We need a four-axis palletizing robot arm for our dealers. They sell complete cells to feed mills, cement packers and breweries, where one arm has to stack bags and crates on pallets all round it, two shifts a day, in dusty halls at 0 to 40 °C. It must carry 180 kg including the gripper, reach 3,255 mm from its turning axis, and keep the load level throughout. The tool face needs at least 2.8 m of height travel, and the arm at least 280° of swing. With loads up to 130 kg I want 140°/s in swing, 125°/s at the shoulder, 130°/s at the elbow and 400°/s at the gripper. Repeatability of ±1 mm is enough. Keep it under 1,800 kg, because many dealers only have a 2-tonne truck.

It has to fit what is already out there. Our pedestals have eight M20 anchors at (±250, ±350) and (±350, ±250) mm from the centre, and two 16 mm pins 304 behind it and 304 to either side. Our grippers use twelve M12 on a 180 mm circle, a 100 mm pilot and a 12 mm pin on the same circle. They need a 10 mm air line and an eight-pole M12 plug at the wrist. Our cabinet gives 24 V, 5 V and 200 V three-phase power, with a servo stage for each motor. A dealer's fitter must be able to change a motor on site and set the axis to zero again without measuring gear.

We'll build about 500 a year, and the works cost should stay under €25,000 without the cabinet. We mill, turn, grind, weld, paint and assemble here. Outside we have the usual suppliers: plastics, rubber, tube and profile, sheet metal, iron and light-metal foundries, forges, gear cutters, hardening, electronics and cable sets.

---

**What the load does to the arm**

The reach fixes the scale. I split 3,255 mm into 255 from the swing axis to the shoulder, 1,200 of lower arm, 1,550 of forearm and 250 from the wrist pin to the tool axis. Full reach comes with the lower arm horizontal and the forearm level, so the shoulder must reach 90°. I give it −46° to +95°.

The load is 180 × 9.81 = 1,770 N. With about 64 kg of wrist it hangs 1.55 m from the elbow: 244 × 9.81 × 1.55 = 3,710 N m, and the forearm brings that to about 4,000. The shoulder has it worse. Load, wrist, forearm, elbow drive and its bracket come to some 520 kg at the end of the lower arm, or 520 × 9.81 × 1.2 = 6,100 N m. The links themselves make it about 8,000.

**Keeping the load level**

A motor at the wrist could hold the tool level, but it adds a drive, a brake and mass at the far end, and the load tips if it slips. I use two parallelograms instead. Lower arm and rear link carry an elbow bracket that never tilts; forearm and level rod carry the wrist from it.

A parallelogram locks when its links fall in line, so the pivots cannot simply sit side by side. The rear link's pivots lie 470 behind and 245 above the lower arm's, which puts the dead points at −62.5° and 117.5°, outside the range. With no rise one would fall at 90°, inside it. The level rod's pins lie 360 ahead and 252 up, so that pair locks at 35° above level and 145° below, against a range of 15° up to 110° down.

The price is force near the ends. At −46° the two lower links are only 150 mm apart, and the 4,600 N m of load, wrist and forearm plus 1,600 from the balancing springs puts about 40 kN into the rear link.

The elbow motor could stand at the column and drive the forearm through a crank and another rod. That needs more castings and pivots, so I put the motor on the bracket and accept its weight there.

**Holding the arm up**

No reducer I want to pay for holds 8,000 N m all day. A counterweight 0.5 m behind the shoulder would need over 1,200 kg for the 6,100 N m alone, which breaks the mass limit. Two nitrogen springs push on the rear link instead, 15 kN each upright and 25 kN fully forward. There they work on a lever of 162 mm and give 2 × 25 × 0.162 = 8.1 kN m. The worst place is near 50°: gravity asks 6,000 N m, the springs give 3,300, and the motor holds 2,700. Upright, their line passes 11 mm from the pivot, so they hardly disturb the arm.

**Drives, and what they cost**

The cost target decides here: one reducer for shoulder and elbow, one 5.5 kW motor for both swing drives and the shoulder, and one motor plate used four times.

- Shoulder: 35 N m × 152 × 0.8 = 4,250 N m, against 2,700 to hold.
- Elbow: no spring helps it. The same motor would spend 94% of its torque holding 4,000 N m, so this one has a longer stack: 48 × 152 × 0.8 = 5,800 N m. The reducer is rated at 4,900.
- Wrist: 7.2 × 51 × 0.8 = 290 N m.
- Swing: two motors, each through 29:1 and a 24-tooth pinion on a 108-tooth ring, 130.5:1 in all. Together they give 2 × 35 × 130.5 × 0.75 = 6,850 N m.

One larger swing motor would be simpler, but 0.3 mm of tooth play at the ring's 270 mm radius becomes 3.6 mm at full reach. Two pinions braced against each other take it out. A needle bearing under each pinion holds its free end.

**Castings and pivots**

At 500 a year a pattern pays, and a casting brings hub, link and fork in one piece; welded links would need jigs and stress relief every time. The base is cast iron. Turntable, lower arm, rear link and elbow bracket are ductile iron. Forearm, level rod and wrist housing are A356 in T6, because each kilogram at the wrist costs the elbow 15 N m. Lower arm and rear link are open channels, whose cores are easy to hold. The forearm runs sideways from its drum into the middle and so twists under load, which makes it a closed box with walls of about 14 mm.

The passive pivots have pairs of taper roller bearings, 50 mm bore at three of them and 70 mm at the rear link's foot. Forged, ground trunnions enter from outside, and a shim under each cap sets the preload, so a fitter can reset it from outside with the arm propped and, at every pivot but the wrist's, the gas let out of the springs. Lip seals keep the dust out. The rod and the springs run on sealed bearings.

**Getting wires past five moving joints**

The slewing ring has a 320 mm bore, so harness and air hose rise through the swing axis. They are clamped below and above, with 640 mm of loose wire between to take the twist. From the column they follow the rear link, loop over the elbow and run inside the forearm to the wrist. Clamps that must stand clear of a wall sit on laser-cut, bent stays, which need no tooling. At the base's rear, three power and signal housings of different lengths cannot be cross-plugged.

**Building and servicing it**

The slewing ring goes on the base and the turntable on the ring. Then come the swing gears, the lower arm with its reducer, the swing motors, the rear link, the bracket, the forearm, the finished wrist, the rod, the springs and the harness. The springs go in uncharged.

Each motor leaves with its input gear, which passes through the shaft seal, so the plate or housing behind it stays put. A 6 mm key in matching slots holds each axis at a known angle, from which it is zeroed. The swing motors stand in moulded shrouds that lead air past them; the rear half comes off for greasing.

**Check against the brief**

- 180 kg: the drives hold it at every angle, at worst with 82% of the elbow reducer's rating. The castings' fatigue strength and the pivot bearings' life must still be worked out before release. Life under the duty is to be tested, and the capacity of the slewing ring and of the reducers' own bearings, which carry the arm from one side, confirmed with their suppliers.
- Reach 3,255 mm: met.
- Height travel: met, from 885 below the mounting face to 2,371 above, 3,256 mm.
- Swing: met, 320°.
- Speeds: 140, 125, 130 and 400°/s need 3,045 to 3,400 rpm from motors good for 3,500. Reaching them with 130 kg is to be tested; heavier loads go slower.
- Level load: met by geometry; how far the links give under load is to be tested.
- ±1 mm: to be tested.
- Mass: met, 1,600 kg.
- Pedestal, gripper, air, plug and supply: met.
- Dust and temperature: bearings and gears have seals; to be tested.
- Motor change and zeroing: the input gears and the key allow both, but the arm must be propped first, as the brake leaves with its motor. Fully forward a prop from below isn't enough, as without its 180 kg the springs push the arm up with 8,100 − (8,000 − 2,100) = 2,200 N m. For the shoulder's motor the fitter therefore leans the arm 50° forward and sets the gripper or the bare flange down on a stack of pallets. There gravity asks 6,000 N m with the load and 1,600 less without it, so the arm still bears down with 6,000 − 1,600 − 3,300 = 1,100 N m, which puts 1.2 kN on the stack. He releases the shoulder's brake to let the arm settle, and only then draws the motor; the elbow's brake stays on. If the shoulder's motor is dead, a forklift with a sling round the elbow bracket brings the arm to 50° first, while the fitter frees the brake in short bursts and all stand clear, as from fully forward the springs start the arm upward by themselves. For the elbow's motor it's enough to lean the arm 30° forward and let the forearm hang straight down, where its weight has no lever. If that motor is dead, the forklift takes the wrist in its sling and lowers it there, load off and nobody beneath, as the fitter eases the elbow's brake.
- €25,000: not costed. The shared drives, sand castings and bent stays serve it.

Weak spots: the stops are meant for the drives' torque and a slow approach, not a full-speed overrun, which the controller and brakes must prevent. In case those fail, buffers, lugs and screws must be worked out and tested to halt swing, shoulder and elbow under load from full speed, which may use up some of the 40° of swing to spare. These stops aren't drawn in the model that follows, and it can't be released without them. The drawn ones need a sum too: at the shoulder's peak one 40 mm urethane pad bears 12,000 / 0.222 = 54 kN, and it must grow if it can't take that. The elbow's supply carries an effective 40 A in a hard cycle, and its wires allow 43. Both figures must be confirmed in a 40 °C hall, or the wires made thicker. Until the arm leans some 42° forward, the controller must also limit how far the forearm drops: to 76° with the arm upright, and to less as it leans back.

design.py (build123d, millimetres) builds the pieces and their assembly, and ends with product, the parts list, where each made piece names the folder of its shop programs. Its other words: bodies: what moves as one, the first standing still; joins: how the copies of a body hold; joints: a tree, each at 0 in the pose drawn; loops: pins that close a linkage; couples: gears, screws, belts and cables; springs: their two ends; order: each copy with the way it comes from, and how far; show: about six seconds of the product at work; stands: false if it is held, hung or bolted down; mounted: what a wall, door or bench holds; yearly: how many are made in a year; spec: the ratings, loads, sizes and flows of such a product; drives: what moves each axis; tools: tool points with their payload; harnesses: wires and cables with their ends, holds and runs, cut to length. Part 1 of 4:

FILE: design.py
"""Four-axis palletizing robot: 180 kg payload, 3,255 mm reach. It ends at its tool flange: gripper, pedestal and controller belong to the cell.

Links are drawn with the lower arm upright and the forearm level: x ahead, y to the robot's left, z up, each about its own pivot."""
import math
from bisect import bisect
from functools import cache
from types import SimpleNamespace as Sizes
from typing import NamedTuple

from build123d import *


class Eye(NamedTuple):
    """A circle that an outline wraps."""
    x: float
    y: float
    r: float


class Seat(NamedTuple):
    """A face machined `faced` across, and its bores (diameter, depth), each with a lead-in."""
    at: tuple
    out: tuple
    faced: float
    bores: tuple = ()
    clear: float = 8


class Flat(NamedTuple):
    """An oblong machined face."""
    at: tuple
    out: tuple
    length: float
    width: float
    clear: float = 8


class Holes(NamedTuple):
    """Like holes in one face; sink is a counterbore (diameter, depth)."""
    spots: list
    out: tuple
    d: float
    depth: float
    pitch: float = 0
    sink: tuple = ()
    through: bool = False
    reamed: bool = False


class Groove(NamedTuple):
    """A zeroing groove, milled into a face from start to end."""
    start: tuple
    end: tuple
    out: tuple
    depth: float = 3


class Slot(NamedTuple):
    """A blind slot whose flanks fit a dowel, with a lead-in; start and end are the middles of its round ends."""
    start: tuple
    end: tuple
    out: tuple
    width: float
    depth: float


class Port(NamedTuple):
    """A grease way through a cast wall, shut by a flush taper plug."""
    at: tuple
    out: tuple
    wall: float


class Round(NamedTuple):
    """A turned piece from z = start up: the steps (diameter, to z[, chamfer]) of its outside and of its bore."""
    start: float
    outside: list
    inside: list = ()


class Gate(NamedTuple):
    """Where a casting is gated, on its parting: the dressed face, the way it looks, the pull, and the ingate's width and height."""
    at: tuple
    out: tuple
    pull: tuple
    size: tuple = (24, 30)


class Mount(NamedTuple):
    """A pad with two screws for a cable clamp or its stay, which runs turned by so many degrees."""
    at: tuple
    out: tuple
    turn: float


class Stay(NamedTuple):
    """A bent strip: legs (length, the bend after it), the last leg's corners, and the clamp's seat on it (along, across, turned, side)."""
    legs: list
    tip: list
    seat: tuple


def facing(at, out, along=None):
    """The place at a point whose Z looks along out."""
    return Location(Plane(at, x_dir=along or (AHEAD if not Vector(out).X else LEFT if not Vector(out).Y else UP), z_dir=out))


def polar(radius, angle):
    return radius * math.cos(math.radians(angle)), radius * math.sin(math.radians(angle))


def side_polar(radius, angle, y):
    x, z = polar(radius, angle)
    return x, y, z


def spots(at, out, offsets):
    return [tuple((facing(at, out) * Pos(*offset)).position) for offset in offsets]


def ring(at, out, circle, count, start=0):
    return spots(at, out, [polar(circle / 2, start + 360 * k / count) for k in range(count)])


def tapped(where, out, d, depth, pitch=0, through=False):
    return Holes(where, out, d, depth, pitch or COARSE[d], through=through)


def sunk(where, out, d, depth, deep=0):
    """Clearance holes for cap screws, counterbored to DIN 974."""
    return Holes(where, out, CLEARANCE[d], depth, sink=(CAP_HEADS[d][0] + (2 if d > 6 else 1), deep or d + HEAD_SINK))


def mount_screws(mount):
    return [polar(CLAMP_SPAN / 2, mount.turn + way) for way in (-90, 90)]


UP, DOWN, LEFT, RIGHT, AHEAD, BACK = (0, 0, 1), (0, 0, -1), (0, 1, 0), (0, -1, 0), (1, 0, 0), (-1, 0, 0)
ORIGIN = (0, 0, 0)

# ---- Axes and links ----
SWING, SHOULDER, ELBOW, TWIST = -26.5, 42.5, 71, 0
BASE_HEADING = -90  # the base's front looks toward -y
RANGES = {"swing": (-160, 160), "shoulder": (-46, 95), "elbow": (-15, 110), "twist": (-360, 360)}
FIRST = {"shoulder": {"elbow": -ELBOW}}  # the forearm is raised before the arm leans right back: the controller keeps elbow under 76 + 0.8 x shoulder
SHOULDER_X, SHOULDER_Z = 255, 750
LOWER_ARM, ELBOW_RISE, FOREARM = 1200, 260, 1550
TOOL_AHEAD, TOOL_DROP = 250, 240
LINK_BACK, LINK_RISE = 470, 245  # the rear link's pivots from the lower arm's
LINK_X, LINK_Z = SHOULDER_X - LINK_BACK, SHOULDER_Z + LINK_RISE
TAIL_X, TAIL_Z = -LINK_BACK, LINK_RISE - ELBOW_RISE
LEVER_X, LEVER_Z = 360, 252  # the level rod's pins from the forearm's
SPRING_FOOT_X, SPRING_FOOT_Z = LINK_X + 33, LINK_Z - 167
SPRING_HEAD_X, SPRING_HEAD_Z = -144, 505  # on the rear link
ARM_Y, LINK_Y, ROD_Y = -120, -50, -174  # middle planes of the lower arm's fork, the rear link and the level rod
SPRING_SPREAD = 180  # each gas spring from the rear link's middle

# ---- Foundry and machine shop ----
DRAFT, STOCK, PAD_STOCK, LEAD_IN, HEAD_SINK = 1.5, 4, 3, 1, 0.5
PLAY, GRIP, SEAT_GRIP = 0.04, 0.02, 0.04  # on the diameter: the clearance of a spigot and in a bearing's inner ring, and the interference of its outer ring
PRESS, NIP = 0.06, 0.3  # a pressed pin's interference, and how far its end stays under what its keeper clamps
LOFT_SECTIONS, CHEEK_REACH, CROWN_SPAN, BLANK_REACH = 12, 340, 200, 230
COARSE = {3: 0.5, 4: 0.7, 5: 0.8, 6: 1, 8: 1.25, 10: 1.5, 12: 1.75, 16: 2, 20: 2.5}
CLEARANCE = {3: 3.4, 4: 4.5, 5: 5.5, 6: 6.6, 8: 9, 10: 11, 12: 13.5, 16: 17.5, 20: 22}
CAP_HEADS = {3: (5.5, 2.5), 4: (7, 3), 5: (8.5, 4), 6: (10, 5), 8: (13, 6), 10: (16, 8), 12: (18, 10), 16: (24, 14), 20: (30, 17)}  # ISO 4762: head, key
PLUG_D, PLUG_PITCH, PLUG_LENGTH = 16, 1.5, 12  # DIN 908
NIPPLE_D, NIPPLE_PITCH, NIPPLE_LENGTH = 10, 1, 5.5  # DIN 71412
PORT = Sizes(plug=8, sunk=2, thread=12, way=6)  # DIN 906, with the nipples' thread
SEALING_RINGS = {6: (10, 1), 8: (12, 1), 16: (20, 1.5)}  # DIN 7603 A: outside, thick
O_RING = Sizes(cord=2, depth=1.5, width=2.7)  # the cord and its groove
PAD_HOLES = [(-24, 9), (24, 9), (0, -16)]  # the three M8 of a pad for the user's fittings

# ---- Servo motors ----
MAIN_MOTOR = Sizes(name="Main", square=176, body=260, flange=22, spigot=114.3, bolts=(200, 4, 45), screw=(12, 35), shaft=35, reach=79, key=(10, 3), draw=8,
                   bearing=(45, 85, 19), rotor=96, stack=(55, 160), brake=(212, 250), box=(140, 44, 56), box_at=196, socket=40)
ELBOW_MOTOR = Sizes(**vars(MAIN_MOTOR) | dict(name="Elbow", body=306, stack=(55, 206), brake=(258, 296), box_at=242))  # a longer stack, as no spring helps the elbow
WRIST_MOTOR = Sizes(name="Wrist", square=130, body=200, flange=14, spigot=110, bolts=(145, 4, 45), screw=(8, 30), shaft=22, reach=55, key=(6, 2.5), draw=6,
                    bearing=(25, 52, 15), rotor=66, stack=(48, 104), brake=(152, 190), box=(84, 36, 44), box_at=150, socket=20)
ENCODER = Sizes(d=86, high=40, socket=(-30, 52, 22))
MOTOR_SPIGOT_T, DRAW_WALL, DRAW_LENGTH = 3, 10, 25
PLATE_D, PLATE_T, PLATE_PILOT, PLATE_PILOT_T = 260, 24, 210, 7
PLATE_BOLTS, PLATE_NIPPLE = (238, 4, 0), 96
PLATE_GROOVE = Sizes(d=PLATE_PILOT - 2 * O_RING.depth, width=O_RING.width, at=2)
INPUT_SEAL, WRIST_INPUT_SEAL, INPUT_SEAL_DEPTH, INPUT_LAND = (60, 80, 8), (35, 52, 7), 15, 24  # DIN 3760, wider than the teeth that pass through them

# ---- Reducers, measured from the carrier's face ----
ARM_REDUCER = Sizes(name="Arm", carrier=250, body=284, od=325, case=(12, 100), flange=(40, 70), seal=(250, 272, 12), bolts=(304, 16, 11.25), screw=12, screw_length=50, hub_bolts=(176, 12, 15), hub_screw=16,
                    pins=40, pin=10, throw=1.8, sun=30, planet=114, cam=44, pillar=56, shank=50, shank_length=94, land=INPUT_SEAL[0], motor_face=-70, bore=(53, 0), grooves={"case": [74], "carrier": [2.5]})
SWING_REDUCER = Sizes(name="Swing", carrier=150, body=180, od=208, case=(6, 90), flange=(50, 75), seal=(150, 170, 10), bolts=(195, 12, 15), screw=8, screw_length=40, hub_bolts=(64, 8, 22.5), hub_screw=10,
                      pins=28, pin=8, throw=1.5, sun=54, planet=54, cam=26, pillar=22, shank=50, shank_length=84, land=INPUT_SEAL[0], motor_face=136, bore=(53, 28), grooves={"case": [9, 43]})
WRIST_REDUCER = Sizes(name="Wrist", carrier=150, body=182, od=224, case=(2, 90), flange=(25, 65), seal=(150, 170, 12), bolts=(206, 16, 11.25), screw=8, screw_length=55, hub_bolts=(124, 8, 22.5), hub_screw=12,
                      pins=25, pin=8, throw=1.6, sun=32, planet=64, cam=28, pillar=32, shank=35, shank_length=52, land=WRIST_INPUT_SEAL[0], motor_face=145, bore=(38, 38), grooves={"case": [69]})
CARRIER_PILOT, CARRIER_THREAD, MAIN_BEARING = (40, 5), 25, 14
SWING_DRAIN = Sizes(groove=(13, 23), depth=1, at=20, d=4, holes=4)  # used grease leaves a swing reducer under its lower bearing
FOREARM_SCREW = 60  # the elbow reducer's screws reach 2.5 diameters into the aluminium
WALL = 22  # between a carrier and its screws' heads
SHOULDER_FACE, ELBOW_FACE = -72, -40  # y of the carriers' faces
PLATE_SEAT = 46  # from a carrier's face to its motor plate
CAVITY = 104  # from a carrier's face to the floor of the arm's hub

# ---- Swing gear ----
MODULE, RING_TEETH, PINION_TEETH, BACKLASH = 5, 108, 24, 0.3
DOWEL = Sizes(d=12, length=32, pressed=18, over=0.015, hole=12.06, slot=2, at={"Swing": (40, 0), "Wrist": (0, 62)})  # ISO 8734 m6, in D9: one in a carrier clocks its pinion or flange
PINION_BEARING = Sizes(bore=35, race=42, od=55, width=20, drop=7)  # RNA 4907 on an inner ring, under each pinion: it takes seven tenths of the tooth force
RACE_RELIEF = Sizes(d=46, depth=2)  # in the floor of its seat: the shoulder bears the outer ring alone, and the inner ring turns clear
SWING_CENTRES = MODULE * (RING_TEETH + PINION_TEETH) / 2
SWING_ANGLES = (-83.5, 96.5)  # the right motor, the left motor
SWING_AXES = [polar(SWING_CENTRES, angle) for angle in SWING_ANGLES]
SLEW = Sizes(seat=306, top=370, teeth=54, race=432, roller=20, bore=320, pilot=452, pilot_t=5, outer_bolts=(488, 24, 7.5), inner_bolts=(366, 24, 7.5))
SKIRT_SEAL, SKIRT_SEAL_Z, SKIRT_LEAD_IN = (530, 558, 15), 284, Sizes(length=10, angle=30)  # lead-in to ISO 6194
SKIRT_Z, DECK_PARTING, DECK_Z, DECK_R, HOUSING_TOP = 270, 432, 470, 315, 492
SWING_FACE, PINION_Z = 380, 308  # the swing reducers' output faces, the pinions' undersides

# ---- Passive pivots ----
SMALL_PIVOT = Sizes(name="Small", cap=152, bolts=(128, 12, 15), screw=8, spigot=95, seal=(70, 90, 10), cored=78, dish=70,
                    bore=50, od=90, width=21.75, cone=20, cup=17, roller=9.4, apex=-128, middle=143.5)  # bearing 30210
LARGE_PIVOT = Sizes(name="Large", cap=210, bolts=(180, 12, 15), screw=10, spigot=135, seal=(100, 125, 12), cored=110, dish=98,
                    bore=70, od=125, width=26.25, cone=24, cup=21, roller=12.9, apex=-180, middle=199.5)  # bearing 30214
TAPER = Sizes(race=16, lean=14.1, corner=1.5)
SHIM_T = 1  # under each cap, picked from outside by measure for 0.05 of preload
CAP_T, DISH_DEPTH, DISH_CHAMFER, GREASE_WAY = 15, 22, 6, 8
FORK, WRIST_FORK, LUG, LUG_GAP = 110, 125, 42, 3  # half widths over the lugs; a lug, and the gap inside it
TONGUE, WRIST_TONGUE = FORK - LUG - LUG_GAP, WRIST_FORK - LUG - LUG_GAP
ROD_PIVOT = Sizes(name="Rod", bore=30, od=62, width=23.8, eye=40, lip=6, seal=(45, 62, 8), seat=36, seat_length=28, collar=42, stand=10, screws=14)  # 3206 inside
SPRING_PIVOT = Sizes(name="Spring", bore=40, od=80, width=28, eye=44, lip=7, seal=(56, 80, 8), seat=50, seat_length=55, collar=56, stand=25, screws=20)  # 22208 inside
SPRING_FLANGE = Sizes(d=98, t=14, bolts=(76, 6, 30), screw=8, boss=54)  # holds a spring's pin on its boss
KEEPER_T = 10
LEVER_FACE, LEVER_T = ROD_Y + ROD_PIVOT.eye / 2 - ROD_PIVOT.lip + ROD_PIVOT.stand, 38
SPRING_BOSS = SPRING_SPREAD - SPRING_PIVOT.eye / 2 + SPRING_PIVOT.lip - SPRING_PIVOT.stand

# ---- Gas springs ----
GAS = Sizes(d=95, body=290, bore=70, rod=50, rod_length=300, piston=20, gland=40, foot=18, bolts=[(x, y) for x in (-16, 16) for y in (-34, 34)])
SPRING_BAR = 38  # radius of the cast bar that ties the two springs' bosses together
EYE_R, EYE_FOOT, EYE_PLATE, EYE_SQUARE = 50, 85, 18, 102
BOOT = Sizes(under=2.2, crest=104, root=72, folds=4, wall=2, cuff=16, bead=2, band=(9, 0.6))
BOOT_VENT = 6  # two breather holes in the boot's lowest root

# ---- Stops ----
STOP_PAD = Sizes(d=40, high=40, floor=16)
STOP_BLOCK = Sizes(length=56, high=55, foot=4)
STOP_PIN = Sizes(d=44, seat_length=80, high=36, screw=16, washer=(17, 50, 3), sleeve=(43, 64))  # carries the elbow's stop; washer ISO 7093
SWING_STOPS = [(312, y, 207) for y in (-44, 44)]
SWING_LUG, SWING_LUG_Z = [(-345, -46, 12), (-290, -39, 12), (-290, 39, 12), (-345, 46, 12)], 214
SHOULDER_STOP_R, SHOULDER_STOP_ANGLES, SHOULDER_STOP_Y = 222, (46.5, 72.5), -34
ELBOW_STOP_R, ELBOW_STOP_ANGLE, ELBOW_STOP_Y = 214, 61.5, 16
ELBOW_STOP_LUGS = (92, -62.5)  # their angles round axis 3; the lower one stops the forearm before the level rod reaches the bracket's leg
SHOULDER_STOPS = [side_polar(SHOULDER_STOP_R, angle, SHOULDER_STOP_Y) for angle in SHOULDER_STOP_ANGLES]
ELBOW_STOP = side_polar(ELBOW_STOP_R, ELBOW_STOP_ANGLE, ELBOW_STOP_Y)

# ---- Zero marks: a key lies in the slot of one link and the groove of the next at swing 0, shoulder 39, elbow 62.5 and twist 0 ----
ZERO_KEY, ZERO_PLATE = 6, Sizes(length=36, width=18, t=2, slot=5, screw=5, screws=[(0, -10), (0, 10)], faced=42)
SWING_ZERO, SHOULDER_ZERO, ELBOW_ZERO = Mount((-340, 0, 203), UP, 180), Mount(side_polar(202, -15, -36), LEFT, 15), Mount((202, 16, 0), RIGHT, 0)
SWING_GROOVE = Groove((-326, 0, SWING_LUG_Z), (-346, 0, SWING_LUG_Z), DOWN)
SHOULDER_GROOVE = Groove(*spots((SHOULDER_X, -20, SHOULDER_Z), RIGHT, [polar(r, -54) for r in (204, 254)]), RIGHT)
ELBOW_GROOVE = Groove(side_polar(200, ELBOW_STOP_LUGS[1], 4), side_polar(236, ELBOW_STOP_LUGS[1], 4), LEFT)
TWIST_ZERO, TWIST_GROOVE = -75, 14  # its angle round axis 4, and its length

# ---- Seats of cable fittings ----
CLAMP_SPAN, HOSE_D = 56, 10
MAIN_CLAMP = Sizes(name="Main clamp", bore=29, high=39, at=-7, hose=17, span=CLAMP_SPAN)
TRUNK_CLAMP = Sizes(name="Trunk clamp", bore=30, high=39, at=-8, hose=16, span=CLAMP_SPAN)
FOREARM_CLAMP = Sizes(name="Forearm clamp", bore=13, high=22, at=-8, hose=8, span=44, seat=(690, 36, 84), wall=19)  # inside, by the small window
CLAMP_WIDTH = 24
BASE_MOUNT, SWING_MOUNT = Mount((285, 0, 30), DOWN, 180), Mount((128, 0, SLEW.top), DOWN, 180)
COLUMN_MOUNT, LINK_MOUNT, ARCH_MOUNT = Mount((-170, -156, 730), RIGHT, 180), Mount((-180, -140, 265), RIGHT, 180), Mount((-208, -176, 80), RIGHT, 66)
LINK_BACK_MOUNT, LINK_TOP_MOUNT, TAIL_MOUNT = Mount((-128, -146, 700), RIGHT, 70), Mount((-78, -174, 1000), RIGHT, 84), Mount((-285, -174, 40), RIGHT, 6)
HUB_MOUNT, WINDOW_MOUNT = Mount((20, 246, 6), LEFT, -24), Mount((128, 246, 56), LEFT, -22)
STRIP = Sizes(t=6, radius=10, k=0.43, half=38, foot=14)
STRAIGHT_TIP = [(16, -STRIP.half, 6), (16, STRIP.half, 6)]
BASE_STAY = Stay([(249, -90)], [(84 + x, y, r) for x, y, r in STRAIGHT_TIP], (84, 0, 0, 1))
SWING_STAY = Stay([(92, -90)], [(310 + x, y, r) for x, y, r in STRAIGHT_TIP], (310, 0, 0, 1))
PANEL_STAY = Stay([(12, 90)], [(230 + x, y, r) for x, y, r in STRAIGHT_TIP], (230, 0, 180, 1))
COLUMN_STAY = Stay([(26, 90)], [(24, -STRIP.half, 20), (92, -16, 20), (176, -16, 6), (176, 16, 6), (92, 16, 20), (24, STRIP.half, 20)], (136, 0, -90, -1))
LINK_STAY = Stay([(20, 90), (120, 90)], [(36, -STRIP.half, 10), (36, 20, 30), (139, 130, 6), (81, 182, 6), (2, 92, 20), (2, STRIP.half)], (100, 145, 228, -1))
ARCH_STAY = Stay([(180, -90)], [(258 + x, y, r) for x, y, r in STRAIGHT_TIP], (258, 0, 0, 1))
WINDOW_STAY = Stay([(65, -24)], [(38 + x, y, r) for x, y, r in STRAIGHT_TIP], (38, 0, 0, 1))
CLIP = Sizes(width=15, band=1, wall=3)
DECK_CLIPS, DECK_CLIP_D = [Mount((x, y, DECK_Z), UP, turn) for x, y, turn in ((-326, -124, -90), (-326, 44, -90), (-236, 140, 56))], 20
SHROUD_CLIP = Sizes(d=14, x=60, z=134)
WRIST_CLIP, WRIST_CLIP_D = (170, 116, -6), 13
AIR_CLIP, AIR_CLIP_SCREW, AIR_OUTLET = (160, WRIST_FORK + 2, -62), (10, 0), 44  # the union that the gripper's hose plugs into
TOOL_CLIP = (110, WRIST_FORK + 2, -62)  # and the coupler for its valves and sensors
HATCH = Sizes(at=(-110, -170, 602), length=190, width=150, window=(140, 112), screws=[(x, y) for x in (-82, 82) for y in (-47, 47)], t=2, exit=(-28, 14), hole=62, cable=(0, -7), hose=(0, 17))


def fork_cuts(x, y, z, half, pivot):
    """Both lugs of a fork: the face, bore and screws of each trunnion."""
    return [cut for way, out in ((1, LEFT), (-1, RIGHT)) for at in [(x, y + way * half, z)] for cut in (
        Seat(at, out, pivot.cap + 14, [(pivot.spigot, LUG + 1)]), tapped(ring(at, out, *pivot.bolts), out, pivot.screw, 24))]


def bearing_depth(pivot):
    return pivot.seal[2] + 3 + pivot.width


def tongue_cuts(x, y, z, half, pivot):
    """The piece inside a fork: a seat for a seal and a taper roller bearing from each side."""
    return [Seat((x, y + way * half, z), out, pivot.cap + 22, [(pivot.od - SEAT_GRIP, bearing_depth(pivot))], LUG + CAP_T) for way, out in ((1, LEFT), (-1, RIGHT))]


def carrier_cuts(x, y, z, way):
    """The wall that holds an arm reducer's carrier on one side and the motor plate on the other; way points to the arm."""
    to_arm, to_motor, plate = (0, way, 0), (0, -way, 0), (x, y - way * PLATE_SEAT, z)
    return [Seat((x, y + way * 8, z), to_arm, 364, [(ARM_REDUCER.carrier, 8)], 40),
            Seat(plate, to_motor, PLATE_D + 6, [(PLATE_PILOT, PLATE_SEAT - WALL)], 14),
            Holes(ring((x, y - way * WALL, z), to_motor, *ARM_REDUCER.hub_bolts), to_motor, CLEARANCE[ARM_REDUCER.hub_screw], WALL + 6),
            tapped(ring(plate, to_motor, *PLATE_BOLTS), to_motor, 8, 18)]


def hub_cuts(y, way, mouth, screw_length=ARM_REDUCER.screw_length):
    """The hub that holds an arm reducer's case; y is the carrier's face, and mouth the hub's own."""
    out, depth = (0, -way, 0), way * (y - mouth)
    return [Seat((0, mouth, 0), out, 382, [(ARM_REDUCER.od + 5, depth + ARM_REDUCER.flange[1]), (ARM_REDUCER.body, depth + CAVITY)]),
            tapped(ring((0, y + way * ARM_REDUCER.flange[1], 0), out, *ARM_REDUCER.bolts), out, ARM_REDUCER.screw, screw_length - ARM_REDUCER.flange[1] + ARM_REDUCER.flange[0] + 3)]


def lever_cuts():
    return [Seat((LEVER_X, LEVER_FACE, LEVER_Z), RIGHT, 110, [(ROD_PIVOT.seat, LEVER_T - 5)]),
            Seat((LEVER_X, LEVER_FACE + LEVER_T, LEVER_Z), LEFT, 64, [(ROD_PIVOT.seal[0] + 3, KEEPER_T)], 14)]


def pad_cuts(at, out, offsets, screw=6, faced=90, clear=8):
    return [Seat(at, out, faced, clear=clear), tapped(spots(at, out, offsets), out, screw, 2 * screw + 2)]


def mount_cuts(*mounts):
    return [cut for mount in mounts for cut in pad_cuts(mount.at, mount.out, mount_screws(mount))]


def stop_cuts(stops, out):
    return [cut for at in stops for cut in pad_cuts(at, out, [(0, 0)], 8, STOP_PAD.d + 2, STOP_PAD.high + 10)]


def spring_cuts(x, z):
    """The face, bore and screws for a gas spring's pin on each side."""
    return [cut for way, out in ((1, LEFT), (-1, RIGHT)) for at in [(x, LINK_Y + way * SPRING_BOSS, z)] for cut in (
        Seat(at, out, 2 * SPRING_FLANGE.boss, [(SPRING_PIVOT.seat, SPRING_PIVOT.seat_length + 3)]), tapped(ring(at, out, *SPRING_FLANGE.bolts), out, SPRING_FLANGE.screw, 22))]


def mounted_on(link, mount):
    return link * facing(mount.at, mount.out) * Rot(0, 0, mount.turn)


def zero_cuts(mount):
    return pad_cuts(mount.at, mount.out, [polar(y, mount.turn + 90) for _, y in ZERO_PLATE.screws], ZERO_PLATE.screw, ZERO_PLATE.faced)


def dowel_hole(reducer, z):
    return Holes([(*DOWEL.at[reducer.name], z)], UP, DOWEL.hole, DOWEL.length - DOWEL.pressed + 2, reamed=True)


def dowel_slot(reducer, z):
    """It points at the pilot: the pilot alone centres the piece, and the dowel only clocks it."""
    at = Vector(*DOWEL.at[reducer.name])
    ends = [tuple(at + at.normalized() * way * DOWEL.slot / 2 + Vector(0, 0, z)) for way in (-1, 1)]
    return Slot(*ends, UP, DOWEL.hole, dowel_hole(reducer, z).depth)


def port_cuts(ports):
    return [cut for port in ports for cut in (tapped([port.at], port.out, NIPPLE_D, PORT.thread, NIPPLE_PITCH), Holes([port.at], port.out, PORT.way, port.wall))]


# ---- Base ----
BASE_SQUARE, FOOT_T = 750, 30
ANCHORS = [(sx * a, sy * b, FOOT_T) for a, b in ((250, 350), (350, 250)) for sx in (1, -1) for sy in (1, -1)]
BASE_BODY = Sizes(half=354, corner=206, top=172, rise=6, wall=22, neck=278, opening=214)
FOOT = [(BASE_SQUARE / 2, 205, 15), (BASE_SQUARE / 2, 280, 25), (280, BASE_SQUARE / 2, 25), (205, BASE_SQUARE / 2, 15), (170, 320, 10), (320, 170, 10)]
BOX = Sizes(face=-440, half=228, top=205, middle=106, opening=(390, 140))
PANEL_AT = (BOX.face, 0, BOX.middle)
PANEL_SCREWS = [(x, y) for x in (-208, -70, 70, 208) for y in (-84, 84)]
LIFTING_BOSSES = [(*polar(338, 45 + 90 * k), BOX.top + 1) for k in range(4)]  # for eye bolts DIN 580 M20, which come out before the robot swings
BASE_DOWELS = Holes([(-304, y, 0) for y in (-304, 304)], DOWN, 16, 18, reamed=True)  # for the pedestal's locating pins
PANEL_MOUNT = Mount((BOX.face, 2, 144), AHEAD, 90)
BASE_GATE = Gate((BASE_SQUARE / 2 + 1, 240, BASE_BODY.rise), AHEAD, UP, (44, 20))
BASE_CUTS = [
    *[Flat((sx * 275, sy * 275, 0), DOWN, 220, 220) for sx in (1, -1) for sy in (1, -1)],
    *mount_cuts(BASE_MOUNT), BASE_DOWELS,
    Seat((0, 0, SLEW.seat), UP, 2 * BASE_BODY.neck, [(SLEW.pilot, SLEW.pilot_t + 2)]),
    tapped(ring((0, 0, SLEW.seat), UP, *SLEW.outer_bolts), UP, 12, 27),
    *[Seat(at, UP, 42) for at in ANCHORS], Holes(ANCHORS, UP, CLEARANCE[20], FOOT_T),
    *stop_cuts(SWING_STOPS, UP), *zero_cuts(SWING_ZERO), *[Seat(at, UP, 42) for at in LIFTING_BOSSES], tapped(LIFTING_BOSSES, UP, 20, 32),
    Flat(PANEL_AT, BACK, 2 * BOX.half + 10, BOX.top + 10), tapped(spots(PANEL_AT, BACK, PANEL_SCREWS), BACK, 6, 14)]

# ---- Turntable ----
HOUSING_PLAN = [(196, -190, 12), (415, -128, 60), (472, -66, 40), (472, 66, 40), (415, 128, 60), (196, 190, 12)]
HOUSING_STEPS = [(88, 170, SKIRT_Z + 1), (120, 176, 355)]  # radius round the drive, half width at the skirt, underside
HOUSING_ROOM = [(206, -160, 14), (330, -112, 14), (330, 112, 14), (206, 160, 14)]
EARS = [[(30, -440, 10), (60, -490, 15), (185, -470, 15), (257, -330, 30), (240, -150, 10)], [(225, 180, 10), (110, 470, 15), (-40, 484, 15), (-60, 440, 10)]]
DECK_PLAN = [Eye(0, 0, DECK_R), (-346, 70, 30), (-346, -150, 30)]
COLUMN_SIDE = [(-278, 440, 24), (262, 440, 24), (296, 760, 30), (200, 900, 30), (10, 903, 120), Eye(LINK_X, LINK_Z, 106), (-272, 880, 60), (-290, 770, 80), (-238, 690, 200)]
COLUMN_ROWS = [(420, -165, 140, 0, 0, 20), (600, -154, 110, 120, 0, 12), (760, -136, 88, 250, 0, 10), (880, -119, 48, 250, 0, 6), (960, -117, 18, 250, 0, 0), (1120, -117, 17, 250, 0, 0)]  # z, right, left, crest, falls
ARM_BAY = [(44, 400, 20), (420, 400, 20), (420, 1100, 20), (-90, 1100, 20), (44, 770, 150)]  # where the lower arm swings
COLUMN_ROOM_SIDE = [(-255, 410, 20), (236, 410, 20), (260, 740, 30), (150, 880, 30), (0, 882, 100), (-136, 1022, 12), (-140, 912, 50), (-250, 912, 20), (-266, 770, 20), (-216, 690, 100)]
COLUMN_WALL = 20
DRUM_R, DRUM_LEFT, DRUM_RIGHT, MOTOR_WELL = 180, 110, -27, 150
NECK_R, WELL_FLOOR_R = 159, 136  # the wall that carries the shoulder's reducer, inside the arm's hub
HAUNCH = [(246, 450, 8), (304, 450, 8), (292, 548, 70), (384, 634, 8), (246, 590, 8)]  # leads the drum into the deck
HORNS = [[(300, 505, 12), (400, 546, 8), (350, 622, 8), (270, 590, 12)], [(162, 882, 8), (110, 958, 8), (52, 896, 8), (100, 860, 8)]]
COLUMN_RIB = [Eye(-140, 876, 8), Eye(-24, 912, 8)]  # on the right, from the spring's boss
COLUMN_PANEL = [(-112, 876, 14), (-112, 790, 40), (-10, 780, 14), (-10, 850, 30), (-40, 894, 30)]  # raised, under the rib
TURNTABLE_GATE = Gate((-347, -100, DECK_PARTING), BACK, UP, (44, 32))
TURNTABLE_CUTS = [
    Seat((0, 0, SKIRT_Z), DOWN, 610, [(SKIRT_SEAL[1], SLEW.top - 4 - SKIRT_Z), (SLEW.race, SLEW.top - SKIRT_Z)], 60),
    tapped(ring((0, 0, SLEW.top), DOWN, *SLEW.inner_bolts), DOWN, 12, 26), tapped(spots(SWING_MOUNT.at, DOWN, mount_screws(SWING_MOUNT)), DOWN, 6, 14),
    *[cut for x, y in SWING_AXES for ledge in [SWING_FACE + SWING_REDUCER.flange[0]] for cut in (
        Seat((x, y, HOUSING_TOP), UP, PLATE_D + 30, [(PLATE_PILOT, HOUSING_TOP - ledge), (SWING_REDUCER.body, HOUSING_TOP - SWING_FACE + 2)]),
        tapped(ring((x, y, HOUSING_TOP), UP, *PLATE_BOLTS), UP, 8, 18), tapped(ring((x, y, ledge), UP, *SWING_REDUCER.bolts), UP, SWING_REDUCER.screw, 18),
        Seat((x, y, PINION_Z - PINION_BEARING.drop), UP, PINION_BEARING.od + 9, [(PINION_BEARING.od - SEAT_GRIP, PINION_BEARING.width)]))],
    *carrier_cuts(SHOULDER_X, SHOULDER_FACE, SHOULDER_Z, -1), *tongue_cuts(LINK_X, LINK_Y, LINK_Z, TONGUE, LARGE_PIVOT),
    *spring_cuts(SPRING_FOOT_X, SPRING_FOOT_Z), SWING_GROOVE, SHOULDER_GROOVE,
    Flat(HATCH.at, RIGHT, HATCH.length + 12, HATCH.width + 12), tapped(spots(HATCH.at, RIGHT, HATCH.screws), RIGHT, 6, 12),
    *mount_cuts(COLUMN_MOUNT)]
RACE_RELIEFS = [Seat((x, y, PINION_Z - PINION_BEARING.drop - PINION_BEARING.width - RACE_RELIEF.depth), UP, RACE_RELIEF.d) for x, y in SWING_AXES]
DECK_HOLES = tapped([clip.at for clip in DECK_CLIPS], UP, 6, 14)
TURNTABLE_PORTS = [Port((*polar(r, angle), z), (*polar(1, angle), 0), wall) for r, angle, z, wall in (
    *[(450, angle, SWING_FACE + sum(SWING_DRAIN.groove) / 2, 32) for angle in SWING_ANGLES],  # the swing reducers' outlets; their inlets are in the motor plates
    (306, 0, 333, 30), (304, 160, 310, 28))]  # inlet and outlet of the room round the slewing ring's teeth and race

# ---- Lower arm ----
ARM_PARTING, ARM_MOUTH, ARM_HUB_FLOOR = -110, -32, -192
ARM_RIM_SIDE = [Eye(0, 0, 190), (-50, 195, 36), (38, 400, 400), (36, 720, 1500), (-12, 1060, 90), (88, 1108, 16), Eye(0, LOWER_ARM, 80), (-36, 1010, 1200), (3, 720, 1500), (5, 380, 480), (-105, 168, 200)]
ARM_RIM_ROWS = [(-220, -212, -28), (150, -212, -28), (450, -180, -30), (650, -188, -32), (850, -208, -27), (1100, -234, -6), (1300, -234, -6)]  # z, right, left
ARM_WEB_SIDE = [Eye(0, 0, 165), (198, -95, 300), (238, 130, 600), (104, 1122, 14), (-20, 1122, 30), (18, 720, 1500), (20, 370, 480), (-90, 155, 200)]
ARM_WEB_ROWS = [(-220, -178, -46), (150, -178, -46), (450, -162, -46), (650, -170, -48), (850, -188, -46), (1100, -200, -40), (1300, -200, -40)]
ARM_ROOM_SIDE = [(-250, 114, 14), (-140, 114, 14), (-70, 178, 150), (96, 178, 150), (196, 14, 12), (217, 135, 400), (84, 1100, 14), (4, 985, 30), (-150, 965, 20)]
ARM_ROOM_ROWS = [(0, -160, -66), (190, -160, -66), (450, -142, -66), (650, -150, -68), (850, -168, -66), (1110, -180, -60)]
ARM_GAP_SIDE = [(-170, 985, 10), (-10, 1012, 30), (50, 1112, 30), (170, 1112, 10), (170, 1340, 10), (-170, 1340, 10)]
ARM_PADS = [(62, -26, 797), (74, -26, 389)]
ARM_PLUG_AT = (0, ARM_HUB_FLOOR - 4, -112)
ARM_GATE = Gate((0, ARM_PARTING, -191), DOWN, LEFT)
LOWER_ARM_CUTS = [
    *hub_cuts(SHOULDER_FACE, -1, ARM_MOUTH), *fork_cuts(0, ARM_Y, LOWER_ARM, FORK, SMALL_PIVOT),
    *[cut for at in ARM_PADS for cut in pad_cuts(at, LEFT, PAD_HOLES, 8)],
    *stop_cuts(SHOULDER_STOPS, LEFT), *zero_cuts(SHOULDER_ZERO),
    Seat(ARM_PLUG_AT, RIGHT, 40), tapped([ARM_PLUG_AT], RIGHT, PLUG_D, 20, PLUG_PITCH, through=True)]

# ---- Rear link ----
LINK_RIM_SIDE = [Eye(0, 0, 113), (-35, 285, 480), (-33, 640, 1800), (15, 960, 1500), Eye(0, LOWER_ARM, 80), (-100, 1106, 16), (-2, 1050, 90), (-45, 830, 1500), (-70, 560, 1500), (-66, 290, 400), (-8, 128, 14), (-88, 118, 110)]
LINK_RIM_ROWS = [(-140, 114), (110, 114), (400, 94), (600, 99), (900, 107), (1100, 114), (1300, 114)]  # z, half width
LINK_WEB_SIDE = [Eye(0, 0, 92), (-52, 280, 480), (-50, 640, 1800), (-2, 960, 1500), (24, 1122, 30), (-118, 1122, 18), (-205, 520, 2000), (-228, 150, 230)]
LINK_WEB_ROWS = [(-140, 96), (110, 96), (400, 77), (600, 82), (900, 88), (1100, 90), (1300, 90)]
LINK_CROWN = (-40, 16, 16)  # the cheeks' crest, and their fall toward the back
LINK_ROOM_SIDES = [[(-188, 150, 60), (-158, 88, 13), (-112, 152, 40), (150, 152, 20), (150, 225, 20), (-200, 225, 20)], [(-198, 243, 20), (120, 243, 20), (120, 1015, 20), (6, 1015, 30), (-42, 1092, 20), (-94, 1092, 20), (-185, 520, 2000)]]
LINK_ROOM_ROWS = [(60, 66), (400, 59), (600, 63), (900, 67), (1110, 67)]
LINK_GAP_SIDES = [[(-260, -170, 10), (190, -170, 10), (190, 212, 10), (18, 212, 20), (-46, 162, 8), (-46, 132, 8), (-110, 132, 60), (-150, 60, 40), (-260, 60, 10)], [(-190, 1112, 10), (-30, 1112, 30), (20, 1035, 30), (170, 1035, 10), (170, 1340, 10), (-190, 1340, 10)]]
LINK_LUG = 38
LINK_PADS = [(-92, 54, 834), (-108, 54, 615)]
LINK_GATE = Gate((-222, LINK_Y, 290), BACK, LEFT)
REAR_LINK_CUTS = [
    *fork_cuts(0, LINK_Y, 0, FORK, LARGE_PIVOT), *fork_cuts(0, LINK_Y, LOWER_ARM, FORK, SMALL_PIVOT),
    *spring_cuts(SPRING_HEAD_X, SPRING_HEAD_Z),
    *[cut for at in LINK_PADS for cut in pad_cuts(at, LEFT, PAD_HOLES, 8)],
    *mount_cuts(LINK_MOUNT, LINK_BACK_MOUNT, LINK_TOP_MOUNT)]

# ---- Elbow bracket ----
BRACKET_PARTING, BRACKET_RIGHT, BRACKET_R, BRACKET_WELL = -100, -202, 176, 142
TAIL_SIDE = [Eye(TAIL_X, TAIL_Z, 70), (-190, -88, 200), (-60, -150, 20), (0, 0, 20), (-50, 160, 20)]
TAIL_ROWS = [(-560, -117, 17), (-370, -117, 17), (-180, -168, -38), (30, -168, -38)]  # x, right, left
LEG_SIDE = [Eye(0, -ELBOW_RISE, 74), (92, -218, 15), (143, -190, 10), (116, -145, 30), (140, -60, 10), (-130, -40, 10), (-215, -80, 10), (-115, -150, 200)]
LEVER_SIDE = [Eye(LEVER_X, LEVER_Z, 50), (-75, 150, 20), (0, 0, 20), (165, -40, 20), (215, 160, 260)]
LEVER_ROWS = [(-120, -172, -42), (150, -172, -46), (300, -153, -104), (430, -153, -108)]
LEVER_POCKET = [(72, 172, 14), (172, 72, 14), (310, 205, 30), (285, 254, 26)]
TAIL_POCKET = [(-402, -62, 16), (-165, -66, 16), (-180, 20, 100), (-140, 112, 16), (-402, 50, 16)]
LEG_ROOM_SIDE = [(-182, -62, 10), (-100, -140, 100), (-62, -216, 8), (-28, -198, 30), (28, -198, 30), (66, -216, 8), (112, -186, 8), (92, -140, 20), (110, -62, 10)]
BRACKET_PADS, BRACKET_PAD_HOLES = [(-205, -31, z) for z in (-56, 88)], [(10, -13), (10, 13), (-12, 0)]
BRACKET_BOSS = [Eye(-208, -72, 10), Eye(-172, -92, 10), Eye(-183, -52, 10)]  # on the right, behind the drum
BRACKET_GATE = Gate((0, BRACKET_PARTING, -ELBOW_RISE - 75), DOWN, LEFT)
BRACKET_CUTS = [
    *carrier_cuts(0, ELBOW_FACE, 0, 1), *tongue_cuts(0, ARM_Y, -ELBOW_RISE, TONGUE, SMALL_PIVOT), *tongue_cuts(TAIL_X, LINK_Y, TAIL_Z, TONGUE, SMALL_PIVOT), *lever_cuts(),
    *mount_cuts(TAIL_MOUNT, ARCH_MOUNT), *[cut for at in BRACKET_PADS for cut in pad_cuts(at, LEFT, BRACKET_PAD_HOLES, 8, 60)], ELBOW_GROOVE]

# ---- Forearm ----
FOREARM_PARTING, FOREARM_MOUTH, FOREARM_DRUM_R, FOREARM_WALL = 40, -28, 176, 14
FOREARM_SIDE = [Eye(0, 0, 170), (215, -42, 300), (620, -4, 3000), (1100, -16, 3000), Eye(FOREARM, 0, 72), (20, 268, 215)]
FOREARM_ROWS = [(-200, 22, 165, 40, 0, 40), (-80, 22, 228, 40, 0, 58), (60, 22, 245, 50, 0, 58), (300, 22, 208, 100, 0, 30), (550, 20, 180, 95, 0, 20), (800, 5, 152, 80, 0, 20),
                (1100, -20, 116, 55, 0, 20), (1400, -48, 78, 20, 0, 20), (1650, -66, 62, 0, 0, 20)]  # x, right, left, crest, fall right, fall left
FOREARM_ROOM_SIDE = [Eye(0, 0, 152), (212, -27, 300), (620, 10, 3000), (1100, -2, 3000), (1486, -48, 20), (1486, 65, 20), (26, 252, 200)]
WINDOWS = [[Eye(222, 120, 54), Eye(345, 110, 48)], [Eye(742, 86, 40), Eye(826, 80, 36)]]
FOREARM_PADS = {(378, 16, 174): [(x, -y) for x, y in PAD_HOLES], (378, 16, 26): PAD_HOLES}
FOREARM_TAPS = [(1421, -48, 18 + z) for z in (-23, 0, 23)]  # three M6 by the wrist, for the user's fittings
FOREARM_BULKHEAD = ELBOW_FACE + CAVITY + 16
FOREARM_PLUGS = [(x, FOREARM_BULKHEAD, z) for x, z in ((10, -104), (-92, -50))]
FOREARM_BOSSES, BOSS_HOLES = [(615, 179, 110), (1320, 93, 30)], [(0, -18), (0, 18)]
SCOOPS = [[Eye(x, z, 36), Eye(2 * x, 2 * z, 40)] for x, _, z in FOREARM_PLUGS]
FOREARM_CLAMP_SCREWS = spots(FOREARM_CLAMP.seat, RIGHT, [(0, way * FOREARM_CLAMP.span / 2, FOREARM_CLAMP.wall) for way in (1, -1)])
CABLE_EXIT = Sizes(at=(1458, 4, 79), d=44, spread=9, wall=16)
FOREARM_GATE = Gate((-FOREARM_DRUM_R - 1, FOREARM_PARTING, 0), BACK, RIGHT)
FOREARM_CUTS = [
    *hub_cuts(ELBOW_FACE, 1, FOREARM_MOUTH, FOREARM_SCREW), *tongue_cuts(FOREARM, 0, 0, WRIST_TONGUE, SMALL_PIVOT),
    *[cut for at, holes in FOREARM_PADS.items() for cut in pad_cuts(at, RIGHT, holes, 8)], Seat(ELBOW_STOP, RIGHT, 68, [(STOP_PIN.d, STOP_PIN.seat_length)]), *zero_cuts(ELBOW_ZERO),
    *[Seat(at, RIGHT, 14) for at in FOREARM_CLAMP_SCREWS + FOREARM_TAPS], Holes(FOREARM_CLAMP_SCREWS, RIGHT, CLEARANCE[6], FOREARM_CLAMP.wall), tapped(FOREARM_TAPS, RIGHT, 6, FOREARM_WALL, through=True),
    *mount_cuts(HUB_MOUNT, WINDOW_MOUNT), *[cut for at in FOREARM_BOSSES for cut in pad_cuts(at, LEFT, BOSS_HOLES, faced=74)],
    *[Seat(at, LEFT, 32, clear=20) for at in FOREARM_PLUGS], tapped(FOREARM_PLUGS, LEFT, PLUG_D, 16, PLUG_PITCH, through=True),
    Seat(CABLE_EXIT.at, UP, CABLE_EXIT.d + 6, clear=12), Holes([CABLE_EXIT.at], UP, CABLE_EXIT.d, 27)]

# ---- Level rod ----
ROD_SIDE = [Eye(0, 0, 41), (170, -30, 800), (FOREARM - 170, -30, 800), Eye(FOREARM, 0, 41), (FOREARM - 170, 30, 800), (170, 30, 800)]
ROD_RECESS = Sizes(start=52, half=20, depth=20)
ROD_BACK = 17  # y of the shank's flat back, which sweeps over the raw faces of both levers


def eye_cuts(x, pivot):
    """An eye about y = 0: a bearing's seat from the right, with a lip behind it."""
    return [Seat((x, -pivot.eye / 2, 0), RIGHT, pivot.od + 24, [(pivot.od - SEAT_GRIP, pivot.eye - pivot.lip)]), Seat((x, pivot.eye / 2, 0), LEFT, pivot.od + 24)]


ROD_GATE, EYE_GATE = Gate((-42, 0, 0), BACK, LEFT, (16, 20)), Gate((0, 0, -EYE_FOOT), DOWN, LEFT)
ROD_CUTS = [*eye_cuts(0, ROD_PIVOT), *eye_cuts(FOREARM, ROD_PIVOT)]
SPRING_EYE_CUTS = [*eye_cuts(0, SPRING_PIVOT), Flat((0, 0, -EYE_FOOT), DOWN, EYE_SQUARE + 8, EYE_SQUARE + 8),
                   Holes([(x, y, EYE_PLATE - EYE_FOOT + 2) for x, y in GAS.bolts], UP, CLEARANCE[10], EYE_PLATE + 2, sink=(18, 5))]

# ---- Wrist ----
FLANGE = Sizes(d=205, t=29, bolts=(180, 12, 15), screw=12, depth=24, pilot=100, pilot_depth=8, pin=12, pin_depth=14, clock=-15)
WRIST_DRAIN = Sizes(at=(0, -62), seal=12)  # used grease leaves through the reducer's carrier and the flange's rim
FLANGE_PORTS = [Port((0, -FLANGE.d / 2, FLANGE.t / 2), RIGHT, FLANGE.d / 2 + WRIST_DRAIN.at[1])]
WRIST_FACE = FLANGE.t - TOOL_DROP  # z of the wrist reducer's output face
BARREL_Z, WRIST_MOTOR_Z = WRIST_FACE + WRIST_REDUCER.flange[1], -66
BARREL = [(0, BARREL_Z - STOCK), (114, BARREL_Z - STOCK), (117, -100, 100), (130, 0, 6), (0, 0)]
WRIST_LUG_SIDE = [Eye(0, 0, 79), (60, -103, 100), (215, -103, 12), (215, -7, 12), (95, 4, 100)]
WRIST_LEVER_SIDE = [Eye(0, 0, 79), (60, -103, 100), (265, -103, 90), Eye(LEVER_X, LEVER_Z, 45), (180, 92, 260)]
WRIST_LEVER_ROWS = [(-100, -129, -83), (140, -129, -83), (300, -153, -108), (430, -153, -108)]
WRIST_TUB_FILLET, WRIST_LEVER_FILLET = 16, 15  # where tub and lever meet the barrel
WRIST_POCKET = [(88, -78, 14), (248, -78, 60), (352, 172, 26), (305, 210, 26), (195, 72, 240), (88, 56, 14)]
WRIST_WINDOW = [Eye(130, -28, 30), Eye(200, -33, 26)]
WRIST_BOSS = [Eye(300, 50, 13), (320, 37, 6), (320, 63, 6)]  # on the pocket's rim
WRIST_GATE = Gate((TOOL_AHEAD + 102, 0, BARREL_Z), DOWN, LEFT, (16, 30))
WRIST_PORTS = [Port((TOOL_AHEAD + x, y, -108), (*polar(1, angle), 0), 36) for angle in [-30] for x, y in [polar(117, angle)]]  # the inlet, over the reducer
WRIST_CUTS = [
    *fork_cuts(0, 0, 0, WRIST_FORK, SMALL_PIVOT), *lever_cuts(),
    Seat((TOOL_AHEAD, 0, BARREL_Z), DOWN, 236, [(WRIST_REDUCER.body, 30)]), tapped(ring((TOOL_AHEAD, 0, BARREL_Z), DOWN, *WRIST_REDUCER.bolts), DOWN, WRIST_REDUCER.screw, 18),
    Seat((TOOL_AHEAD, 0, WRIST_MOTOR_Z), UP, 172, [(WRIST_MOTOR.spigot, 4), (WRIST_INPUT_SEAL[1], INPUT_SEAL_DEPTH)], 14),
    tapped(ring((TOOL_AHEAD, 0, WRIST_MOTOR_Z), UP, *WRIST_MOTOR.bolts), UP, WRIST_MOTOR.screw[0], 18), *pad_cuts(WRIST_CLIP, UP, [(0, 0)], faced=50),
    *[cut for at in (AIR_CLIP, TOOL_CLIP) for cut in pad_cuts(at, LEFT, [AIR_CLIP_SCREW], faced=48)],
    Groove(*spots((TOOL_AHEAD, 0, BARREL_Z), UP, [polar(r, TWIST_ZERO) for r in (113, 120)]), DOWN, TWIST_GROOVE)]


# ---- Turned pieces ----

def trunnion_form(pivot):
    """From its shim outward is +Z: journal, seal land, spigot and cap. The journal slides in its cone, and leaves it behind the seal when it is drawn."""
    shoulder = pivot.width - bearing_depth(pivot) - LUG - LUG_GAP - SHIM_T
    floor = CAP_T - DISH_DEPTH
    return Round(shoulder - pivot.cone, [(pivot.bore - GRIP, shoulder), (pivot.seal[0] - PLAY, -LUG, 2), (pivot.spigot - PLAY, 0), (pivot.cap, CAP_T)], [(0, floor), (pivot.dish, CAP_T, DISH_CHAMFER)])


def trunnion_cuts(pivot):
    top, floor = (0, 0, CAP_T), (0, 0, CAP_T - DISH_DEPTH)
    return [sunk(ring(top, UP, *pivot.bolts), UP, pivot.screw, CAP_T), tapped(ring(top, UP, pivot.bolts[0], 4), UP, pivot.screw, CAP_T, through=True),
            tapped([floor], UP, PLUG_D, PLUG_LENGTH + 3, PLUG_PITCH), Holes([floor], UP, GREASE_WAY, floor[2] - trunnion_form(pivot).start)]


def pin_end(pivot):
    return pivot.stand + pivot.width


def pin_form(pivot):
    seat = [(pivot.seat - GRIP, 0), (SPRING_FLANGE.d, SPRING_FLANGE.t)] if pivot is SPRING_PIVOT else [(pivot.seat + PRESS, 0)]
    return Round(NIP - pivot.seat_length, [*seat, (pivot.collar, pivot.stand), (pivot.bore - GRIP, pin_end(pivot) - NIP)])


def keeper_screws(pivot, z, out):
    return ring((0, 0, z), out, pivot.screws, 2)


def keeper_form(pivot):
    return Round(0, [(pivot.collar, 1, 0.3), (pivot.seal[0] - PLAY, KEEPER_T)] if pivot.collar < pivot.seal[0] else [(pivot.seal[0] - PLAY, KEEPER_T)])


def keeper_cuts(pivot):
    return [sunk(keeper_screws(pivot, KEEPER_T, UP), UP, 6, KEEPER_T)]


SPRING_PIN_CUTS = [tapped(keeper_screws(SPRING_PIVOT, pin_end(SPRING_PIVOT) - NIP, UP), UP, 6, 15), sunk(ring((0, 0, SPRING_FLANGE.t), UP, *SPRING_FLANGE.bolts), UP, SPRING_FLANGE.screw, SPRING_FLANGE.t)]
ROD_PIN_CUTS = [tapped(keeper_screws(ROD_PIVOT, z, out), out, 6, 15) for z, out in ((pin_end(ROD_PIVOT) - NIP, UP), (NIP - ROD_PIVOT.seat_length, DOWN))]
STOP_PIN_FORM = Round(-STOP_PIN.seat_length, [(STOP_PIN.d + PRESS, STOP_PIN.high)])
STOP_PIN_CUTS = [tapped([(0, 0, STOP_PIN.high)], UP, STOP_PIN.screw, 26)]
PLATE_FORM = Round(-PLATE_PILOT_T, [(PLATE_PILOT - PLAY, 0), (PLATE_D, PLATE_T)], [(INPUT_SEAL[0] + 6, PLATE_T - INPUT_SEAL_DEPTH, 0), (INPUT_SEAL[1], PLATE_T - MOTOR_SPIGOT_T - 1), (MAIN_MOTOR.spigot, PLATE_T)])
PLATE_TOP = (0, 0, PLATE_T)
SHROUD_SCREWS = [(x, y) for x in (-20, 20) for y in (-118, 118)]  # a straight driver passes the arm's hub
PLATE_CUTS = [sunk(ring(PLATE_TOP, UP, *PLATE_BOLTS), UP, 8, PLATE_T), tapped(ring(PLATE_TOP, UP, *MAIN_MOTOR.bolts), UP, MAIN_MOTOR.screw[0], 16),
              tapped(spots(PLATE_TOP, UP, SHROUD_SCREWS), UP, 6, 12), tapped([(PLATE_NIPPLE, 0, PLATE_T)], UP, NIPPLE_D, NIPPLE_LENGTH + 2.5, NIPPLE_PITCH),
              Holes([(PLATE_NIPPLE, 0, PLATE_T)], UP, 5, PLATE_T + PLATE_PILOT_T)]
PINION = Sizes(face=56, high=SWING_FACE - PINION_Z, hub=102, sink=26)
PINION_TIP = MODULE * (PINION_TEETH + 2)

PINION_FORM = Round(1 - PINION_BEARING.drop - PINION_BEARING.width, [(PINION_BEARING.bore + GRIP, -PINION_BEARING.drop), (PINION_BEARING.race - 1, 0),
                    (PINION_TIP, PINION.face), (PINION.hub, PINION.high), (CARRIER_PILOT[0] - PLAY, PINION.high + CARRIER_PILOT[1] - 1)])
PINION_CUTS = [sunk(ring(ORIGIN, DOWN, *SWING_REDUCER.hub_bolts), DOWN, SWING_REDUCER.hub_screw, PINION.high, PINION.sink), dowel_hole(SWING_REDUCER, PINION.high)]
FLANGE_FORM = Round(0, [(FLANGE.d, FLANGE.t), (CARRIER_PILOT[0] - PLAY, FLANGE.t + CARRIER_PILOT[1] - 1)], [(FLANGE.pilot, FLANGE.pilot_depth), (0, FLANGE.t + CARRIER_PILOT[1] - 1)])
FLANGE_CUTS = [sunk(ring(ORIGIN, DOWN, *WRIST_REDUCER.hub_bolts), DOWN, WRIST_REDUCER.hub_screw, FLANGE.t), tapped(ring(ORIGIN, DOWN, *FLANGE.bolts), DOWN, FLANGE.screw, FLANGE.depth),
               Holes([(FLANGE.bolts[0] / 2, 0, 0)], DOWN, FLANGE.pin, FLANGE.pin_depth, reamed=True), dowel_slot(WRIST_REDUCER, FLANGE.t),
               Holes([(*WRIST_DRAIN.at, FLANGE.t)], UP, PORT.way + 1, (FLANGE.t + PORT.way) / 2 + 1, sink=(WRIST_DRAIN.seal, O_RING.depth)),
               Groove(*[(*polar(FLANGE.d / 2 + r, TWIST_ZERO - FLANGE.clock), FLANGE.t) for r in (-1, 5)], UP, TWIST_GROOVE)]

# ---- Connector panel, board and shroud ----
PANEL = Sizes(length=444, width=192, t=4)
SOCKET = Sizes(width=43, high=29, window=35, back=14, screws=32)
PANEL_SOCKETS = [Sizes(name=name, size=size, at=(x, -18), span=span, insert=insert) for name, size, x, span, insert in (  # heavy-duty housings of three lengths: no hood fits another's
    ("Signal socket", "6 B", -34, 70, "24 signal contacts"), ("Panel socket", "10 B", 30, 83, "6 contacts of 40 A and 8 of 16 A"), ("Arm socket", "16 B", 94, 103, "6 contacts of 70 A and 12 of 10 A"))]
PANEL_TOOL, TOOL_HOLE = (160, 2), 16.5
PANEL_AIR, AIR_HOLE, PANEL_EARTH = (160, -40), 20.5, (160, 44)
EARTH_WASHER = Sizes(bore=6.4, od=11, t=0.7)  # DIN 6798 A, bites through the coat
BOARD = Sizes(length=110, width=100, t=1.6, at=(-132, 0), stand=12, cell=(-8, -26), screws=[(x, y) for x in (-50, 50) for y in (-45, 45)])
SHROUD = Sizes(d=300, rim=68, shoulder=80, tower=202, lean=1, high=160, duct=(120, 196, 142), roof=157, wall=3, corner=1.5, well=14, floor=4, seam=0.6)  # duct: wide, out at its foot, out at its top
SEAM_LEAN = 3.5  # the seam leans ahead, so that core and cavity shut on a slope and the rear half lifts off


# ---- Forms that the castings share ----

def outline(corners):
    """A face in XY, drawn anticlockwise through corners (x, y, radius) and round eyes. A radius that has no room is made smaller."""
    runs = []
    for a, b in zip(corners, corners[1:] + corners[:1]):
        ra, rb = (c.r if isinstance(c, Eye) else 0 for c in (a, b))
        span = Vector(b[0] - a[0], b[1] - a[1])
        lean = math.atan2(span.Y, span.X) - math.asin((rb - ra) / span.length)
        way, out = Vector(math.cos(lean), math.sin(lean)), Vector(math.sin(lean), -math.cos(lean))
        runs.append((Vector(*a[:2]) + out * ra, Vector(*b[:2]) + out * rb, way))
    joints = list(zip(corners, runs[-1:] + runs, runs))
    cuts = [0 if isinstance(c, Eye) or len(c) < 3 else c[2] * math.tan(math.radians(a[2].get_angle(b[2])) / 2) for c, a, b in joints]
    room = [((end - start).length - 0.5) / (p + q + 1e-9) for (start, end, _), p, q in zip(runs, cuts, cuts[1:] + cuts[:1])]
    cuts = [cut * min(1, room[k - 1], room[k]) for k, cut in enumerate(cuts)]
    bends = [(a[1] - a[2] * cut, a[2], b[0] + b[2] * cut) for (_, a, b), cut in zip(joints, cuts)]
    edges = []
    for (start, way, end), (onward, _, _) in zip(bends, bends[1:] + bends[:1]):
        edges += [Edge.make_tangent_arc(start, way, end)] if (end - start).length > 1e-6 else []
        edges.append(Edge.make_line(end, onward))
    return Face(Wire(edges))


def disc(x, y, r):
    return Face(Wire.make_circle(r, Plane((x, y, 0))))


def oblong(x0, y0, x1, y1, r=0):
    return outline([(x0, y0, r), (x1, y0, r), (x1, y1, r), (x0, y1, r)])


def boss(face, way, edge=0, draft=DRAFT):
    """A face raised along a vector, with draft and a rounded top edge."""
    root = Plane(face.center(), z_dir=way)
    solid = Solid.extrude(face, way)
    if draft:
        solid = solid.draft([f for f in solid.faces() if abs(f.normal_at().dot(root.z_dir)) < 0.5], root, draft)
    return solid.fillet(edge, solid.faces().sort_by(Axis(root.origin, way))[-1].edges()) if edge else solid


def side_boss(face, root, top, edge=0, draft=DRAFT):
    """A side view raised from y = root to y = top."""
    return boss(Plane.XZ.offset(-root) * face, (0, top - root, 0), edge, draft)


def plan_boss(face, root, top, edge=0, draft=DRAFT):
    """A plan raised from z = root to z = top."""
    return boss(Plane.XY.offset(root) * face, (0, 0, top - root), edge, draft)


def slab(face, right, parting, left, edge=0, draft=DRAFT):
    """A side view raised both ways from the parting."""
    return side_boss(face, parting, right, edge, draft).fuse(side_boss(face, parting, left, edge, draft))
